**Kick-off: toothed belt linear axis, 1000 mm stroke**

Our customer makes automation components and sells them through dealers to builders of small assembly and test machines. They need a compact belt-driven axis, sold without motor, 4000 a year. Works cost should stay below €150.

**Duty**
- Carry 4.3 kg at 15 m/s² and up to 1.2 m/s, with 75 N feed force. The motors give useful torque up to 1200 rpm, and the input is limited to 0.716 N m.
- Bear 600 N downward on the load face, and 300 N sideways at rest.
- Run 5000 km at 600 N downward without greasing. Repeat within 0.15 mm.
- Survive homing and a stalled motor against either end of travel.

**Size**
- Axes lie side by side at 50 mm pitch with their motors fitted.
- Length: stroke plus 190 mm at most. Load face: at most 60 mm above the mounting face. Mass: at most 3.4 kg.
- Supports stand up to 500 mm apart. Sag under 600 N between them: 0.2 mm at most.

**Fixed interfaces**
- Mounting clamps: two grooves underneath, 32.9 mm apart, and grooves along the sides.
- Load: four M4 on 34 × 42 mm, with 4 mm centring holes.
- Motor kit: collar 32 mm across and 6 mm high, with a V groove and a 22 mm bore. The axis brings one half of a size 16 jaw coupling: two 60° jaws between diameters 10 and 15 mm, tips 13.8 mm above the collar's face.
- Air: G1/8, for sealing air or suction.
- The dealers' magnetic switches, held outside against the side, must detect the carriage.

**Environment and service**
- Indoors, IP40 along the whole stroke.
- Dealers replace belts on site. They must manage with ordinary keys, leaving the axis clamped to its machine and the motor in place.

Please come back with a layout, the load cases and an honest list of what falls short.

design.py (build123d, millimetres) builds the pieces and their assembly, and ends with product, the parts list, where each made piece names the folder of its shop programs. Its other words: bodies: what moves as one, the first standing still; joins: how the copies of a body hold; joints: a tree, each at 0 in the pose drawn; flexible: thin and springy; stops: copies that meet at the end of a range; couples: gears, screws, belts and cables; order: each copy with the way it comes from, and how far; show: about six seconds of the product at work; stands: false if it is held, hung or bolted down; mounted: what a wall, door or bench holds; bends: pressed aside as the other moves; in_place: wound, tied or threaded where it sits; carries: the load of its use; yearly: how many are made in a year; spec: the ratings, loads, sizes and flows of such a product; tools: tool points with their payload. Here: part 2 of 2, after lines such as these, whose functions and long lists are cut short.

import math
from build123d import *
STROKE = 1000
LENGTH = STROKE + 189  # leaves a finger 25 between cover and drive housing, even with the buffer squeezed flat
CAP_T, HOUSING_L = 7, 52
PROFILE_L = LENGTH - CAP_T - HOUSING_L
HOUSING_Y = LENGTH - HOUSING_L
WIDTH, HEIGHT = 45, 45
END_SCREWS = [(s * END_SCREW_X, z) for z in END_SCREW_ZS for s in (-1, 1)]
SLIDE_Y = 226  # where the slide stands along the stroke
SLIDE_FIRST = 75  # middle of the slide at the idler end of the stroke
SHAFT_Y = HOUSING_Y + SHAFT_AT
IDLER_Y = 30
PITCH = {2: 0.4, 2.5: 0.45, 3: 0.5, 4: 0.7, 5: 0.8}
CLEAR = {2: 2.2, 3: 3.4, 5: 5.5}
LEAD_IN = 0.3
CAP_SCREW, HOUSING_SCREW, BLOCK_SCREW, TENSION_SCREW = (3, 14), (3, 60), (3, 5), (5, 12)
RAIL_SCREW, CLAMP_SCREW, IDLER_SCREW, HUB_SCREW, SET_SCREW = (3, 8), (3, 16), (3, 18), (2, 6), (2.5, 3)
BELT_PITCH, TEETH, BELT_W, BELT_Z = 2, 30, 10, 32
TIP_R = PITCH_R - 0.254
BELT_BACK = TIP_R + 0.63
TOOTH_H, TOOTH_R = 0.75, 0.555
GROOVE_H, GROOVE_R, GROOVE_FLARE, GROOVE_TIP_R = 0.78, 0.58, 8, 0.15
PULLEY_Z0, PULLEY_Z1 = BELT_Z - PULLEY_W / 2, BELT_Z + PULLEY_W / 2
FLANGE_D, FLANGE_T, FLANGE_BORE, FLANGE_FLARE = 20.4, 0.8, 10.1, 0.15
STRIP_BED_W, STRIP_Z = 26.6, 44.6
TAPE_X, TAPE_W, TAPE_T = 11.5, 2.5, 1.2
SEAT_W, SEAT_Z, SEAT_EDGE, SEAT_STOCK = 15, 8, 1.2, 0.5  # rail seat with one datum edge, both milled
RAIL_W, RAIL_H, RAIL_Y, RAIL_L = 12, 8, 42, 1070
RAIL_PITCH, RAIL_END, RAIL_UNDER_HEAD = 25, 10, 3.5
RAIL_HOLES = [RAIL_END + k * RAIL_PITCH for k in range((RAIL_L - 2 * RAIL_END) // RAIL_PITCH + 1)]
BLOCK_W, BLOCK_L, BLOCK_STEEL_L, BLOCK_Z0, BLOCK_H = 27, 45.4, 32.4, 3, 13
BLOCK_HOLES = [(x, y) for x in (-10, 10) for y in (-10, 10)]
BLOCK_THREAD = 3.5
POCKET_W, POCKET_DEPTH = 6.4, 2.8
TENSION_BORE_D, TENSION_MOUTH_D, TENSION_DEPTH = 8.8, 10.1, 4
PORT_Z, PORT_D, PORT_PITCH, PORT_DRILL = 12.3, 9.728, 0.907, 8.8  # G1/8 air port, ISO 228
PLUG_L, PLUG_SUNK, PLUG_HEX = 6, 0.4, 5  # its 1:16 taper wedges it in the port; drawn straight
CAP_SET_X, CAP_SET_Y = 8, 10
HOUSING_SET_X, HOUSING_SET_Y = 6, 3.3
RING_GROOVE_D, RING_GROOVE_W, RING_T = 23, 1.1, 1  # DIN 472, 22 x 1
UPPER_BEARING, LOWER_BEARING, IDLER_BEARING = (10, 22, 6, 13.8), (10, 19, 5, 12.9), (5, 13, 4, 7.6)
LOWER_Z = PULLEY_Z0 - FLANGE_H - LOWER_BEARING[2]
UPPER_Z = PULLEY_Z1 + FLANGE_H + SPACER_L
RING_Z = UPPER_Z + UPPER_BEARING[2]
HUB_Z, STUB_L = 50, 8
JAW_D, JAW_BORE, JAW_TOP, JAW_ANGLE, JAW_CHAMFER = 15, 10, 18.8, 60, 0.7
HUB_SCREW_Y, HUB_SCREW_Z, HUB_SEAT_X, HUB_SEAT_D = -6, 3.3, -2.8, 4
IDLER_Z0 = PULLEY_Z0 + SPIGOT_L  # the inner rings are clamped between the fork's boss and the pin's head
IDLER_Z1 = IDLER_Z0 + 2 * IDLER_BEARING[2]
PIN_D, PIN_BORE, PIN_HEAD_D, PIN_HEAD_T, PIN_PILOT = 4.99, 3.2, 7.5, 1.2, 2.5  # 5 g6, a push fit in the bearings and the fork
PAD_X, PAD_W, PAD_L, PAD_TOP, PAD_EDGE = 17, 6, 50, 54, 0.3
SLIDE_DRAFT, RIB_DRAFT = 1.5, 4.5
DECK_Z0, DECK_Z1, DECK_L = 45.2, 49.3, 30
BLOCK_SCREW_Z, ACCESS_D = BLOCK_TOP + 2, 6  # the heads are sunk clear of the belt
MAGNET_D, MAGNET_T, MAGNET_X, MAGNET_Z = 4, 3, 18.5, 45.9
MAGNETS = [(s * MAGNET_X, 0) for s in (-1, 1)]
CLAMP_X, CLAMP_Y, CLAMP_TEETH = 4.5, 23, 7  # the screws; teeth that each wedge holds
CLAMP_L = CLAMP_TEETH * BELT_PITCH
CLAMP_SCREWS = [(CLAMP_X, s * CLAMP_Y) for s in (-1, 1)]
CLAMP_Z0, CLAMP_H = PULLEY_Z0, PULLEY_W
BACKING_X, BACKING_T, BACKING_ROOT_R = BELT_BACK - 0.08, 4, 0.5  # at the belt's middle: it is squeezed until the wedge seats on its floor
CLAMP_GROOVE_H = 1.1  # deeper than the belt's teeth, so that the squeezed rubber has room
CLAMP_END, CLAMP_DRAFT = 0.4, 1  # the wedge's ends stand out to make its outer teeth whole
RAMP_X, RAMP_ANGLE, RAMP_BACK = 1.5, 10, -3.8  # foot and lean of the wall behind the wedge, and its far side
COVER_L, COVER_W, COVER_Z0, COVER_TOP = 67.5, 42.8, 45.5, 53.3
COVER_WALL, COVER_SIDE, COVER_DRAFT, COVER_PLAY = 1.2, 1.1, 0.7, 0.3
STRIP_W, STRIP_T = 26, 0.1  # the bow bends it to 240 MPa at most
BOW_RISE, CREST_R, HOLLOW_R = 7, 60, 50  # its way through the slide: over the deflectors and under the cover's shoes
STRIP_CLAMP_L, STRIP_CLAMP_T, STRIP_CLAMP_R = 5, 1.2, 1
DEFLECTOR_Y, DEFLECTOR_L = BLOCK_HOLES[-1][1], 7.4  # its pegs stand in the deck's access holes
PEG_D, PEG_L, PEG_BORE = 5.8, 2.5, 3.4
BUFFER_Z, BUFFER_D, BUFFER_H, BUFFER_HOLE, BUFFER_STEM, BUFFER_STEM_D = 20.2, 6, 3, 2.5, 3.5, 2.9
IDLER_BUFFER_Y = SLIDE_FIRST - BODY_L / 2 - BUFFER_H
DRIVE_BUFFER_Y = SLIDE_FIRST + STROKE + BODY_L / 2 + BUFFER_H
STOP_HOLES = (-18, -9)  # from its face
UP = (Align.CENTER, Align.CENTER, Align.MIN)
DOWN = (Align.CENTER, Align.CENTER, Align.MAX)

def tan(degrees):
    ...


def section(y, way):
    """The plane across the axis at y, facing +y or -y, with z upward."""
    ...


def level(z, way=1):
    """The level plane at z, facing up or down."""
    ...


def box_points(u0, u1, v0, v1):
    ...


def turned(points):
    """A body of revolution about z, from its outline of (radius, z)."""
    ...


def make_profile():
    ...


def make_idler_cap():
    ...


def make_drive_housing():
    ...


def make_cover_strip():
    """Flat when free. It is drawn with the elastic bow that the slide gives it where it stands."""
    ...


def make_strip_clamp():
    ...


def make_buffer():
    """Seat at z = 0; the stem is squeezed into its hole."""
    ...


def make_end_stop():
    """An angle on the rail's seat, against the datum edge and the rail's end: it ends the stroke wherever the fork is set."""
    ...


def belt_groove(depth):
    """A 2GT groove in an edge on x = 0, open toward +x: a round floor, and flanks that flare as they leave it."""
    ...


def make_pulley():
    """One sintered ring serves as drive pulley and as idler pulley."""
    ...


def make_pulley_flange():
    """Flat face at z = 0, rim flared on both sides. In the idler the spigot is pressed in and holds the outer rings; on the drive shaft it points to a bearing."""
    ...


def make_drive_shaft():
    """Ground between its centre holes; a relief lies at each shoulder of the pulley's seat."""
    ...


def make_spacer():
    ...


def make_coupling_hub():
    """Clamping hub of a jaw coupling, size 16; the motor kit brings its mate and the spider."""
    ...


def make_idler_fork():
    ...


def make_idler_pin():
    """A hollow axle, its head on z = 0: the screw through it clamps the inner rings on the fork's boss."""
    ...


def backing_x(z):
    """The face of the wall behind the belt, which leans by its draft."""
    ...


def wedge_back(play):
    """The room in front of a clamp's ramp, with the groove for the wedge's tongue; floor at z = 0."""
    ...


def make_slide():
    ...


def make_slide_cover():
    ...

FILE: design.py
def make_strip_deflector():
    """Its back is curved like the crest of the bow, which presses it on the deck; the cover keeps its pegs in their holes. Origin between the pegs, falling toward +y."""
    peg = turned([(PEG_BORE / 2 + 0.1, -PEG_L), (PEG_D / 2 - 0.3, -PEG_L), (PEG_D / 2, 0.5 - PEG_L), (PEG_D / 2, 0), (PEG_BORE / 2, 0)])
    with BuildPart() as deflector:
        with BuildSketch(Plane.YZ) as side:
            Trapezoid(DEFLECTOR_L, 3, 90 - 2 * COVER_DRAFT, align=(Align.CENTER, Align.MIN))
            with Locations((-DEFLECTOR_Y, STRIP_Z + BOW_RISE - CREST_R - DECK_Z1)):
                Circle(CREST_R, mode=Mode.INTERSECT)
            fillet([v for v in side.vertices() if v.Y > 0.1], 0.4)
        extrude(amount=STRIP_W / 2 + 0.3, both=True)
        with Locations(*[(x, 0, 0) for x, y in BLOCK_HOLES if y > 0]):
            add(peg)
    return deflector.part


def make_belt_anchor():
    """The toothed wedge of a belt clamp, with its floor at z = 0 and x as on the slide. Its teeth lean like the wall that they face."""
    crest = TIP_R + backing_x(CLAMP_Z0) - BACKING_X
    teeth = Plane(origin=(crest, 0, 0), x_dir=(1, 0, -tan(SLIDE_DRAFT)), z_dir=(tan(SLIDE_DRAFT), 0, 1))
    groove, back = belt_groove(CLAMP_GROOVE_H), wedge_back(0)
    hole = turned([(0, 0), (CLEAR[3] / 2, 0), (CLEAR[3] / 2 + 0.2, CLAMP_H), (0, CLAMP_H)])
    with BuildPart() as anchor:
        with BuildSketch(level(CLAMP_H, -1)):
            Rectangle(4 * BELT_BACK, CLAMP_L + 2 * CLAMP_END)
        extrude(amount=CLAMP_H, taper=CLAMP_DRAFT)
        add(back, mode=Mode.INTERSECT)
        with BuildSketch(teeth) as face:
            Rectangle(BELT_BACK, 2 * CLAMP_L, align=(Align.MIN, Align.CENTER))
            with GridLocations(0, BELT_PITCH, 1, CLAMP_TEETH):
                add(groove)
            fillet([v for v in face.vertices() if abs(v.X) < 0.001 and abs(v.Y) < CLAMP_L / 2], GROOVE_TIP_R)
        extrude(amount=2 * CLAMP_H, both=True, mode=Mode.SUBTRACT)
        with Locations((CLAMP_X, 0, 0)):
            add(hole, mode=Mode.SUBTRACT)
        with BuildSketch(level(CLAMP_H, -1)):
            with Locations(*[(CLAMP_X - 0.2, s * (CLAMP_L / 2 - 2.5)) for s in (-1, 1)]):
                SlotOverall(5, 2.4)
        extrude(amount=CLAMP_H - 3, taper=2, mode=Mode.SUBTRACT)
    return anchor.part


# ================================================================ Bought parts

def make_belt():
    """Origin on the idler's axis. Cut to 1150 teeth, it stretches to this length. It is drawn as one loop, its teeth without root radii."""
    span = SHAFT_Y - IDLER_Y
    root = math.sqrt(TOOTH_R ** 2 - (TOOTH_H - TOOTH_R) ** 2)
    land = math.sqrt(TIP_R ** 2 - root ** 2)
    half = [[(TIP_R - deep, (k + 0.5) * BELT_PITCH + t) for deep, t in ((0, -root), (TOOTH_H, 0), (0, root))] for k in range(span // BELT_PITCH)]
    for k in range(TEETH // 2):
        turn = (k + 0.5) * 2 * math.pi / TEETH
        half.append([(r * math.cos(turn) - t * math.sin(turn), span + r * math.sin(turn) + t * math.cos(turn))
                     for r, t in ((land + 0.01, -root), (TIP_R - TOOTH_H, 0), (land + 0.01, root))])
    teeth = half + [[(-x, span - y) for x, y in tooth] for tooth in half]
    inside = Wire([edge for tooth, following in zip(teeth, teeth[1:] + teeth[:1])
                   for edge in (Edge.make_three_point_arc(*tooth), Edge.make_line(tooth[2], following[0]))])
    with BuildSketch() as back:
        with Locations((0, span / 2)):
            SlotCenterToCenter(span, 2 * BELT_BACK, rotation=90)
    return Solid.extrude(Face(back.wire(), [inside]), (0, 0, BELT_W))


def rail_section(play):
    """The rail's section with its two raceways, from its underside."""
    with BuildSketch(mode=Mode.PRIVATE) as rail:
        Rectangle(RAIL_W + 2 * play, RAIL_H + 10 * play, align=(Align.CENTER, Align.MIN))
        chamfer(rail.vertices(), 0.4)
        with Locations((-RAIL_W / 2 - 0.3, RAIL_H - 2.4), (RAIL_W / 2 + 0.3, RAIL_H - 2.4)):
            Circle(1.2 - play, mode=Mode.SUBTRACT)
    return rail.sketch


def make_rail():
    outline = rail_section(0)
    with BuildPart() as rail:
        with BuildSketch(section(0, 1)):
            add(outline)
        extrude(amount=RAIL_L)
        chamfer(rail.edges().group_by(Axis.Y)[-1], LEAD_IN)
        with Locations(*[(0, y, RAIL_H) for y in RAIL_HOLES]):
            CounterBoreHole(3.5 / 2, 6 / 2, RAIL_H - RAIL_UNDER_HEAD, RAIL_H)
    return rail.part


def make_runner_block():
    outline = rail_section(0.03)
    with BuildPart() as block:
        with Locations((0, 0, BLOCK_Z0)):
            Box(BLOCK_W, BLOCK_STEEL_L, BLOCK_H - BLOCK_Z0, align=UP)
            Box(BLOCK_W - 0.6, BLOCK_L, BLOCK_H - BLOCK_Z0 - 0.5, align=UP)
        with BuildSketch(section(0, 1)):
            add(outline)
        extrude(amount=BLOCK_L, both=True, mode=Mode.SUBTRACT)
        with Locations(*[(x, y, BLOCK_H) for x, y in BLOCK_HOLES]):
            Cylinder(3 / 2, BLOCK_THREAD + 0.5, align=DOWN, mode=Mode.SUBTRACT)
    return block.part


def make_inner_ring(bearing):
    bore, _, wide, ring = bearing
    return turned(box_points(bore / 2, ring / 2, 0, wide))


def make_outer_ring(bearing):
    _, outside, wide, ring = bearing
    r0, r1 = ring / 2 + 0.2, outside / 2
    return turned([(r0, 0), (r1 - 0.3, 0), (r1, 0.3), (r1, wide - 0.3), (r1 - 0.3, wide), (r0, wide)])


def make_retaining_ring():
    with BuildPart() as ring:
        with BuildSketch():
            Circle(RING_GROOVE_D / 2)
            with Locations((0, 0.4)):
                Circle(9.4, mode=Mode.SUBTRACT)
            with PolarLocations(9.3, 2, 70, 40, endpoint=True):
                Circle(1.9)
                Circle(0.9, mode=Mode.SUBTRACT)
            Rectangle(3, RING_GROOVE_D, align=(Align.CENTER, Align.MIN), mode=Mode.SUBTRACT)
        extrude(amount=RING_T)
    return ring.part


def screw_blank(d, length, head_d, head_h, edge):
    tip = 0.12 * d
    with BuildPart(mode=Mode.PRIVATE) as blank:
        with BuildSketch(Plane.XZ) as outline:
            Polygon((0, -length), (d / 2 - tip, -length), (d / 2, tip - length), (d / 2, 0), (head_d / 2, 0), (head_d / 2, head_h), (0, head_h), align=None)
            fillet(outline.vertices().group_by(Axis.Y)[-1].sort_by(Axis.X)[-1], edge)
        revolve(axis=Axis.Z)
    return blank.part


def make_star_screw(d, length):
    """ISO 14580 cheese head screw with a hexalobular socket, T10 or T25."""
    head_d, head_h, star, deep = {3: (5.5, 2.4, 2.8, 1.1), 5: (8.5, 3.7, 4.5, 1.7)}[d]
    blank = screw_blank(d, length, head_d, head_h, 0.12 * d)
    at = lambda r, a: (r * star / 2 * math.sin(math.radians(a)), r * star / 2 * math.cos(math.radians(a)))
    with BuildPart() as screw:
        add(blank)
        # The socket ends in a fluted point
        for z, size in ((head_h, 1), (head_h - deep, 1), (head_h - deep - 0.25 * star, 0.08)):
            with BuildSketch(level(z)):
                with BuildLine():
                    for a in range(0, 360, 60):
                        ThreePointArc(at(0.86 * size, a - 12), at(size, a), at(0.86 * size, a + 12))
                        ThreePointArc(at(0.86 * size, a + 12), at(0.72 * size, a + 30), at(0.86 * size, a + 48))
                make_face()
        loft(ruled=True, mode=Mode.SUBTRACT)
    return screw.part


def make_socket_screw(d, length):
    """ISO 4762 socket cap screw."""
    head_d, key = {2: (3.8, 1.5), 3: (5.5, 2.5)}[d]
    blank = screw_blank(d, length, head_d, d, 0.1 * d)
    with BuildPart() as screw:
        add(blank)
        with BuildSketch(level(d)):
            RegularPolygon(key / 2, 6, major_radius=False)
        extrude(amount=-0.55 * d, mode=Mode.SUBTRACT)
    return screw.part


def headless(d, length, key, deep, edge):
    """A set screw or a plug with a hexagon socket, its top at z = 0."""
    blank = turned([(0, -length), (d / 2 - edge, -length), (d / 2, edge - length), (d / 2, -edge), (d / 2 - edge, 0),
                    (0.6 * key, 0), (0.49 * key, -0.1 * key), (0.49 * key, -deep), (0, -deep - 0.2 * key)])
    with BuildPart() as screw:
        add(blank)
        with BuildSketch():
            RegularPolygon(key / 2, 6, major_radius=False)
        extrude(amount=-deep, mode=Mode.SUBTRACT)
    return screw.part


def make_set_screw():
    return headless(*SET_SCREW, 1.3, 1.2, 0.3)


def make_port_plug():
    return headless(PORT_D, PLUG_L, PLUG_HEX, 3.5, 0.75)


def make_switch_magnet():
    r, edge = MAGNET_D / 2, 0.15
    return turned([(0, 0), (r - edge, 0), (r, edge), (r, MAGNET_T - edge), (r - edge, MAGNET_T), (0, MAGNET_T)])


def make_magnetic_tape():
    with BuildPart() as tape:
        Box(TAPE_W, PROFILE_L - 1, TAPE_T, align=(Align.CENTER, Align.CENTER, Align.MAX))
    return tape.part


if __name__ == "__main__":
    HEAD_TO_IDLER, HEAD_TO_DRIVE, HEAD_LEFT, OVER = (90, 0, 0), (-90, 0, 0), (0, -90, 0), (180, 0, 0)
    clamp_top = STRIP_Z + STRIP_T + STRIP_CLAMP_T
    set_screws = [(s * x, y) for x, y in ((CAP_SET_X, CAP_SET_Y), (HOUSING_SET_X, HOUSING_Y + HOUSING_SET_Y)) for s in (-1, 1)]
    idler_bearing_zs = [IDLER_Z0 + k * IDLER_BEARING[2] for k in (0, 1)]
    tape, buffer, strip_clamp, deflector = make_magnetic_tape(), make_buffer(), make_strip_clamp(), make_strip_deflector()
    pulley, flange, anchor = make_pulley(), make_pulley_flange(), make_belt_anchor()
    rail_screw, clamp_screw, set_screw, magnet = make_socket_screw(*RAIL_SCREW), make_socket_screw(*CLAMP_SCREW), make_set_screw(), make_switch_magnet()
    cap_screw, housing_screw, block_screw = make_star_screw(*CAP_SCREW), make_star_screw(*HOUSING_SCREW), make_star_screw(*BLOCK_SCREW)
    idler_inner, idler_outer = make_inner_ring(IDLER_BEARING), make_outer_ring(IDLER_BEARING)
    assembly = Compound(children=[
        Location((0, CAP_T, 0)) * make_profile(),  # Profile-1
        *[Location((s * TAPE_X, CAP_T + PROFILE_L / 2, STRIP_Z)) * tape for s in (-1, 1)],  # Magnetic tape
        Location((0, RAIL_Y, SEAT_Z)) * make_rail(),  # Guide rail-1
        *[Location((0, RAIL_Y + y, SEAT_Z + RAIL_UNDER_HEAD)) * rail_screw for y in RAIL_HOLES],  # Rail screw
        Location((0, IDLER_BUFFER_Y, 0)) * make_end_stop(),  # End stop-1
        *[Location((0, IDLER_BUFFER_Y + y, SEAT_Z + RAIL_UNDER_HEAD)) * rail_screw for y in STOP_HOLES],  # Stop screw
        Location((0, 0, 0)) * make_idler_cap(),  # Idler cap-1
        *[Location((x, POCKET_DEPTH, z), HEAD_TO_IDLER) * cap_screw for x, z in END_SCREWS],  # Cap screw
        Location((0, TENSION_DEPTH, BELT_Z), HEAD_TO_IDLER) * make_star_screw(*TENSION_SCREW),  # Tension screw-1
        Location((0, PLUG_SUNK, PORT_Z), HEAD_TO_IDLER) * make_port_plug(),  # Port plug-1
        Location((0, IDLER_Y, 0)) * make_idler_fork(),  # Idler fork-1
        Location((0, IDLER_Y, IDLER_Z1)) * make_idler_pin(),  # Idler pin-1
        Location((0, IDLER_Y, IDLER_Z1 + PIN_HEAD_T)) * make_socket_screw(*IDLER_SCREW),  # Idler screw-1
        Location((0, IDLER_Y, PULLEY_Z0 - FLANGE_T)) * flange,  # Pulley flange-1
        Location((0, IDLER_Y, PULLEY_Z1 + FLANGE_T), OVER) * flange,  # Pulley flange-2
        *[Location((0, IDLER_Y, z)) * idler_inner for z in idler_bearing_zs],  # Idler bearing inner
        *[Location((0, IDLER_Y, z)) * idler_outer for z in idler_bearing_zs],  # Idler bearing outer
        Location((0, IDLER_Y, PULLEY_Z0)) * pulley,  # Idler pulley-1
        Location((0, IDLER_BUFFER_Y, BUFFER_Z), HEAD_TO_DRIVE) * buffer,  # Buffer-1
        Location((0, DRIVE_BUFFER_Y, BUFFER_Z), HEAD_TO_IDLER) * buffer,  # Buffer-2
        Location((0, HOUSING_Y, 0)) * make_drive_housing(),  # Drive housing-1
        *[Location((x, LENGTH - POCKET_DEPTH, z), HEAD_TO_DRIVE) * housing_screw for x, z in END_SCREWS],  # Housing screw
        Location((0, SHAFT_Y, 0)) * make_drive_shaft(),  # Drive shaft-1
        Location((0, SHAFT_Y, PULLEY_Z0)) * pulley,  # Drive pulley-1
        Location((0, SHAFT_Y, PULLEY_Z0), OVER) * flange,  # Pulley flange-3
        Location((0, SHAFT_Y, PULLEY_Z1)) * flange,  # Pulley flange-4
        Location((0, SHAFT_Y, UPPER_Z), OVER) * make_spacer(),  # Spacer-1
        Location((0, SHAFT_Y, LOWER_Z)) * make_inner_ring(LOWER_BEARING),  # Lower bearing inner-1
        Location((0, SHAFT_Y, LOWER_Z)) * make_outer_ring(LOWER_BEARING),  # Lower bearing outer-1
        Location((0, SHAFT_Y, UPPER_Z)) * make_inner_ring(UPPER_BEARING),  # Upper bearing inner-1
        Location((0, SHAFT_Y, UPPER_Z)) * make_outer_ring(UPPER_BEARING),  # Upper bearing outer-1
        Location((0, SHAFT_Y, RING_Z + 0.05)) * make_retaining_ring(),  # Retaining ring-1
        Location((0, SHAFT_Y, HUB_Z)) * make_coupling_hub(),  # Coupling hub-1
        Location((HUB_SEAT_X, SHAFT_Y + HUB_SCREW_Y, HUB_Z + HUB_SCREW_Z), HEAD_LEFT) * make_socket_screw(*HUB_SCREW),  # Hub screw-1
        Location((0, IDLER_Y, BELT_Z - BELT_W / 2)) * make_belt(),  # Toothed belt-1
        Location((0, SLIDE_Y, SEAT_Z)) * make_runner_block(),  # Runner block-1
        Location((0, SLIDE_Y, 0)) * make_slide(),  # Slide-1
        *[Location((x, SLIDE_Y + y, BLOCK_SCREW_Z)) * block_screw for x, y in BLOCK_HOLES],  # Block screw
        *[Location((x, SLIDE_Y + y, MAGNET_Z)) * magnet for x, y in MAGNETS],  # Switch magnet
        *[Location((0, SLIDE_Y + y, CLAMP_Z0)) * anchor for x, y in CLAMP_SCREWS],  # Belt anchor
        *[Location((x, SLIDE_Y + y, CLAMP_Z0 + CLAMP_H)) * clamp_screw for x, y in CLAMP_SCREWS],  # Clamp screw
        *[Location((0, SLIDE_Y + s * DEFLECTOR_Y, DECK_Z1), (0, 0, 90 - s * 90)) * deflector for s in (-1, 1)],  # Strip deflector
        Location((0, 0, 0)) * make_cover_strip(),  # Cover strip-1
        *[Location((0, y, STRIP_Z + STRIP_T), (0, 0, 90)) * strip_clamp for y in (CAP_SET_Y + 0.2, HOUSING_Y + HOUSING_SET_Y)],  # Strip clamp
        *[Location((x, y, clamp_top + SET_SCREW[1])) * set_screw for x, y in set_screws],  # Set screw
        Location((0, SLIDE_Y, 0)) * make_slide_cover(),  # Slide cover-1
    ])


def copies(name, count):
    return [f"{name}-{k + 1}" for k in range(count)]


def male(d, length, pitch=None):
    return [{"male": True, "d": d, "pitch": pitch or PITCH[d], "from": [0, 0, 0], "to": [0, 0, -length]}]


def star_screw(d, length, extra=""):
    return {"bought": f"ISO 14580 hexalobular socket screw M{d} x {length}, 8.8{extra}", "material": "steel", "finish": "zinc steel", "threads": male(d, length)}


def bearing(name, sizes):
    return {"bought": "ball bearing %s-2Z/C3, %g x %g x %g" % (name, *sizes[:3]), "material": "bearing steel", "finish": "steel"}


GUIDE = "miniature ball guide size 12, rail 1070, long runner block with built-in oil reservoirs, lubricated for life"
PAINT = "#b4b5b7 paint"
TO_IDLER_END = SLIDE_FIRST - SLIDE_Y
TO_DRIVE_END = TO_IDLER_END + STROKE
TURN = 360 / (TEETH * BELT_PITCH)  # degrees of the input shaft for each mm of travel
WEDGE_WAY = [-tan(RAMP_ANGLE), 0, 1]
INPUT_TORQUE = 716

product = {
    "name": "Toothed belt axis, size 45, 1000 mm stroke",
    "yearly": 4000,
    "pieces": {
        "Profile": {"folder": "profile", "material": "aluminium 6063-T6", "finish": "anodised aluminium"},
        "Idler cap": {"folder": "idler_cap", "material": "aluminium A380", "finish": PAINT},
        "Drive housing": {"folder": "drive_housing", "material": "aluminium A380", "finish": PAINT},
        "Slide": {"folder": "slide", "material": "aluminium A380", "finish": "aluminium"},
        "Slide cover": {"folder": "slide_cover", "material": "acetal (POM)", "finish": "#dcdcdc plastic"},
        "Strip deflector": {"folder": "strip_deflector", "material": "acetal (POM)", "finish": "black plastic"},
        "Cover strip": {"folder": "cover_strip", "material": "stainless spring steel 301", "finish": "stainless steel", "flexible": True},
        "Strip clamp": {"folder": "strip_clamp", "material": "stainless steel 304", "finish": "stainless steel"},
        "Drive shaft": {"folder": "drive_shaft", "material": "stainless steel 303", "finish": "stainless steel"},
        "Drive pulley": {"folder": "pulley", "material": "sintered stainless steel", "finish": "stainless steel"},
        "Idler pulley": {"folder": "pulley", "material": "sintered stainless steel", "finish": "stainless steel"},
        "Pulley flange": {"folder": "pulley_flange", "material": "stainless steel 303", "finish": "stainless steel"},
        "Idler pin": {"folder": "idler_pin", "material": "stainless steel 303", "finish": "stainless steel"},
        "Spacer": {"folder": "spacer", "material": "stainless steel 303", "finish": "stainless steel"},
        "Coupling hub": {"folder": "coupling_hub", "material": "aluminium 7075-T6", "finish": "aluminium"},
        "Idler fork": {"folder": "idler_fork", "material": "aluminium A380", "finish": "aluminium"},
        "End stop": {"folder": "end_stop", "material": "aluminium 6063-T6", "finish": "aluminium"},
        "Belt anchor": {"folder": "belt_anchor", "material": "zinc", "finish": "zinc"},
        "Buffer": {"folder": "buffer", "material": "rubber NBR", "finish": "black rubber"},
        "Guide rail": {"bought": GUIDE, "material": "hardened steel", "finish": "steel", "grams": 695},
        "Runner block": {"bought": GUIDE, "material": "hardened steel", "finish": "steel", "grams": 54,
                         "threads": [{"male": False, "d": 3, "pitch": PITCH[3], "from": [x, y, BLOCK_H], "to": [x, y, BLOCK_H - BLOCK_THREAD]} for x, y in BLOCK_HOLES]},
        "Toothed belt": {"bought": "toothed belt 2GT, 2 mm pitch, 10 wide, polychloroprene with glass cords", "material": "rubber CR", "finish": "black rubber", "grams": 36},
        "Magnetic tape": {"bought": "self-adhesive magnetic tape 2.5 x 1.2", "material": "rubber", "finish": "black rubber", "grams": 12},
        "Upper bearing inner": bearing("6900", UPPER_BEARING),
        "Upper bearing outer": bearing("6900", UPPER_BEARING),
        "Lower bearing inner": bearing("6800", LOWER_BEARING),
        "Lower bearing outer": bearing("6800", LOWER_BEARING),
        "Idler bearing inner": {"bought": "BEARING 695"},  # shielded; only its outer ring is tight, so its clearance is normal
        "Idler bearing outer": {"bought": "BEARING 695"},
        "Retaining ring": {"bought": "DIN 472 retaining ring (circlip) 22 x 1", "material": "spring steel", "finish": "blackened steel", "flexible": True},
        "Switch magnet": {"bought": f"neodymium disc magnet {MAGNET_D} x {MAGNET_T}, N42, magnetised across its diameter", "material": "steel", "finish": "chrome"},
        "Port plug": {"bought": "R1/8 taper screw plug with hexagon socket 5, 6 long, thread coated with sealant", "material": "steel", "finish": "zinc steel", "threads": male(PORT_D, PLUG_L, PORT_PITCH)},
        "Cap screw": star_screw(*CAP_SCREW),
        "Housing screw": star_screw(*HOUSING_SCREW),
        "Block screw": star_screw(*BLOCK_SCREW),
        "Tension screw": star_screw(*TENSION_SCREW, ", with a nylon locking patch to DIN 267-28"),  # it draws against the belt
        "Rail screw": {"bought": "ISO4762 M%gx%g" % RAIL_SCREW},
        "Stop screw": {"bought": "ISO4762 M%gx%g" % RAIL_SCREW},
        "Idler screw": {"bought": "ISO4762 M%gx%g" % IDLER_SCREW},
        "Clamp screw": {"bought": "ISO4762 M%gx%g" % CLAMP_SCREW},
        "Hub screw": {"bought": "ISO4762 M%gx%g" % HUB_SCREW},
        "Set screw": {"bought": "ISO4026 M%gx%g" % SET_SCREW},
    },
    "bodies": {
        "frame": ["Profile-1"],
        "shaft": ["Drive shaft-1", "Drive pulley-1", "Pulley flange-3", "Pulley flange-4", "Spacer-1", "Lower bearing inner-1", "Upper bearing inner-1",
                  "Coupling hub-1", "Hub screw-1"],
        "idler": ["Idler pulley-1", *copies("Pulley flange", 2), *copies("Idler bearing outer", 2)],
        "slide": ["Slide-1", "Runner block-1", "Slide cover-1", *copies("Block screw", 4), *copies("Switch magnet", 2), *copies("Belt anchor", 2),
                  *copies("Clamp screw", 2), *copies("Strip deflector", 2)],
    },
    "joins": [
        *[[tape, "Profile-1", "glue"] for tape in copies("Magnetic tape", 2)],
        *[[magnet, "Slide-1", "glue"] for magnet in copies("Switch magnet", 2)],
        *[[ring, "Idler pulley-1", "press"] for ring in copies("Idler bearing outer", 2) + copies("Pulley flange", 2)],
        ["Slide cover-1", "Slide-1", "snap"],
        ["Buffer-1", "End stop-1", "press"],
        ["Buffer-2", "Drive housing-1", "press"],
        ["Drive pulley-1", "Drive shaft-1", "press"],
        ["Lower bearing inner-1", "Drive shaft-1", "press"],
        ["Upper bearing inner-1", "Drive shaft-1", "press"],
        ["Retaining ring-1", "Drive housing-1", "snap"],
        ["Coupling hub-1", "Drive shaft-1", "clamp"],
    ],
    "joints": [
        {"name": "input", "type": "hinge", "on": "frame", "moves": "shaft", "at": [0, SHAFT_Y, BELT_Z], "axis": [0, 0, 1],
         "range": [TO_IDLER_END * TURN, TO_DRIVE_END * TURN]},
        {"name": "idler", "type": "hinge", "on": "frame", "moves": "idler", "at": [0, IDLER_Y, BELT_Z], "axis": [0, 0, 1]},
        {"name": "travel", "type": "slide", "on": "frame", "moves": "slide", "at": [0, SLIDE_Y, SEAT_Z + RAIL_H], "axis": [0, 1, 0],
         "range": [TO_IDLER_END, TO_DRIVE_END]},
    ],
    # The buffers bear the stalled feed force and homing; the drive's own limits keep the slide off them at speed.
    "stops": [
        {"joint": "input", "at": TO_IDLER_END * TURN, "between": ["Slide-1", "Buffer-1"]},
        {"joint": "input", "at": TO_DRIVE_END * TURN, "between": ["Slide-1", "Buffer-2"]},
    ],
    "couples": [
        {"follows": "travel", "drive": "input", "ratio": 1 / TURN, "between": ["Belt anchor-1", "Drive pulley-1"], "belt": "Toothed belt-1"},
        {"follows": "idler", "drive": "input", "ratio": 1, "between": ["Idler pulley-1", "Drive pulley-1"], "belt": "Toothed belt-1"},
    ],
    "bends": [["Cover strip-1", piece] for piece in ("Slide-1", "Slide cover-1", *copies("Strip deflector", 2))],
    "order": [
        {"put": ["Profile-1"]},
        {"put": copies("Magnetic tape", 2), "from": [0, 0, 1], "travel": 10},
        {"put": ["Guide rail-1"], "from": [0, 0, 1], "travel": 50},  # held against the datum edge, and screwed down from the middle outward
        {"put": copies("Rail screw", len(RAIL_HOLES)), "from": [0, 0, 1], "travel": 50},
        {"group": "stop", "steps": [
            {"put": ["End stop-1"]},
            {"put": ["Buffer-1"], "from": [0, 1, 0], "travel": 10}]},
        {"put": ["@stop"], "path": [[0, -5, 0], [0, 0, 50]]},
        {"put": copies("Stop screw", 2), "from": [0, 0, 1], "travel": 50},
        {"group": "carriage", "steps": [
            {"put": ["Runner block-1"]},
            {"put": ["Slide-1"], "from": [0, 0, 1], "travel": 15},
            {"put": copies("Block screw", 4), "from": [0, 0, 1], "travel": 40},
            {"put": copies("Switch magnet", 2), "from": [0, 0, -1], "travel": 40}]},
        # The block runs off the keeper that it comes on, which is held against the rail's chamfered end.
        {"put": ["@carriage"], "from": [0, 1, 0], "travel": HOUSING_Y - SLIDE_Y + COVER_L},
        {"group": "idler wheel", "steps": [
            {"put": ["Idler pulley-1"]},
            {"put": ["Pulley flange-1"], "from": [0, 0, -1], "travel": 10},
            {"put": ["Idler bearing inner-1", "Idler bearing outer-1"], "from": [0, 0, 1], "travel": 15},
            {"put": ["Idler bearing inner-2", "Idler bearing outer-2"], "from": [0, 0, 1], "travel": 15},
            {"put": ["Pulley flange-2"], "from": [0, 0, 1], "travel": 10},
            {"put": ["Idler pin-1"], "from": [0, 0, 1], "travel": 20}]},
        {"group": "tensioner", "steps": [
            {"put": ["Idler fork-1"]},
            {"put": ["@idler wheel"], "from": [0, 0, 1], "travel": 25},
            {"put": ["Idler screw-1"], "from": [0, 0, 1], "travel": 30}]},
        {"put": ["@tensioner"], "from": [0, -1, 0], "travel": 40},
        {"group": "shaft set", "steps": [
            {"put": ["Drive shaft-1"]},
            {"put": ["Pulley flange-3"], "from": [0, 0, -1], "travel": 15},
            {"put": ["Lower bearing inner-1", "Lower bearing outer-1"], "from": [0, 0, -1], "travel": 15},
            {"put": ["Drive pulley-1"], "from": [0, 0, 1], "travel": 40},
            {"put": ["Pulley flange-4"], "from": [0, 0, 1], "travel": 30},
            {"put": ["Spacer-1"], "from": [0, 0, 1], "travel": 30},
            {"put": ["Upper bearing inner-1", "Upper bearing outer-1"], "from": [0, 0, 1], "travel": 25}]},
        {"group": "drive end", "steps": [
            {"put": ["Drive housing-1"]},
            {"put": ["@shaft set"], "from": [0, 0, 1], "travel": 45},
            {"put": ["Retaining ring-1"], "from": [0, 0, 1], "travel": 20},
            {"put": ["Buffer-2"], "from": [0, -1, 0], "travel": 10}]},
        {"put": ["@drive end"], "from": [0, 1, 0], "travel": 45},
        {"put": copies("Housing screw", 4), "from": [0, 1, 0], "travel": 70},
        {"put": ["Idler cap-1"], "from": [0, -1, 0], "travel": 15},
        {"put": copies("Cap screw", 4), "from": [0, -1, 0], "travel": 25},
        # The open belt is drawn along through the slot, and housing and fork turn its end round their pulleys. With the fork pushed in, one
        # gripper holds an end against its wall while the other sets the wedge. A new belt goes in the same way, with only cover and strip off.
        {"put": ["Toothed belt-1"], "in_place": "threaded"},
        {"put": ["Belt anchor-1"], "from": WEDGE_WAY, "travel": 30},
        {"put": ["Clamp screw-1"], "from": [0, 0, 1], "travel": 35},
        {"put": ["Belt anchor-2"], "from": WEDGE_WAY, "travel": 30},
        {"put": ["Clamp screw-2"], "from": [0, 0, 1], "travel": 35},
        {"put": ["Tension screw-1", "Port plug-1"], "from": [0, -1, 0], "travel": 25},
        {"put": copies("Strip deflector", 2), "from": [0, 0, 1], "travel": 10},
        # The cover forms the bow while both ends of the strip are free. The idler end is clamped, the slide is run to and fro,
        # and the other end is pushed 0.3 toward the slide before it is clamped, so that the strip stays slack when the profile is warm.
        {"put": ["Cover strip-1"], "in_place": "threaded"},  # it is laid on, and only its ends are pushed into their slots
        {"put": ["Slide cover-1"], "from": [0, 0, 1], "travel": 15},
        {"put": ["Strip clamp-1"], "path": [[0, 10, 0], [0, 0, 15]]},
        {"put": ["Set screw-1", "Set screw-2"], "from": [0, 0, 1], "travel": 10},
        {"put": ["Strip clamp-2"], "path": [[0, -10, 0], [0, 0, 15]]},
        {"put": ["Set screw-3", "Set screw-4"], "from": [0, 0, 1], "travel": 10},
        {"group": "hub", "steps": [
            {"put": ["Coupling hub-1"]},
            {"put": ["Hub screw-1"], "from": [-1, 0, 0], "travel": 15}]},
        {"put": ["@hub"], "from": [0, 0, 1], "travel": 15},
    ],
    "show": [
        {"move": {"input": (TO_DRIVE_END - 10) * TURN}, "seconds": 2.2},
        {"move": {"input": (TO_IDLER_END + 10) * TURN}, "seconds": 2.4},
        {"move": {"input": STROKE / 4 * TURN}, "seconds": 1},
        {"move": {"input": 0}, "seconds": 0.8},
    ],

    # Sold bare: motor, brake, encoder, switches and their cables are the user's, so it has no drives and no electrics.
    "tools": [{"on": "Slide-1", "at": [0, SLIDE_Y, PAD_TOP], "payload_kg": 4.3}],
    "stands": False, "mounted": ["Profile-1"],  # clamped to the user's machine by its grooves
    "carries": [{"on": ["Slide-1"], "newtons": 600}],
    "spec": {"size": [WIDTH, LENGTH, HUB_Z + JAW_TOP], "grams": 3102, "ip": 40,
             "mates": [["Idler cap-1", "G1/8"], ["Slide-1", "M4"]],
             "work": [{"drive": "input", "by": "motor", "out": "travel", "travel": STROKE, "newtons": 75, "rated": INPUT_TORQUE}],
             "loads": [{"on": "Slide-1", "newtons": 300, "way": [1, 0, 0]}, {"joint": "input", "newton_metres": INPUT_TORQUE / 1000}]},
}
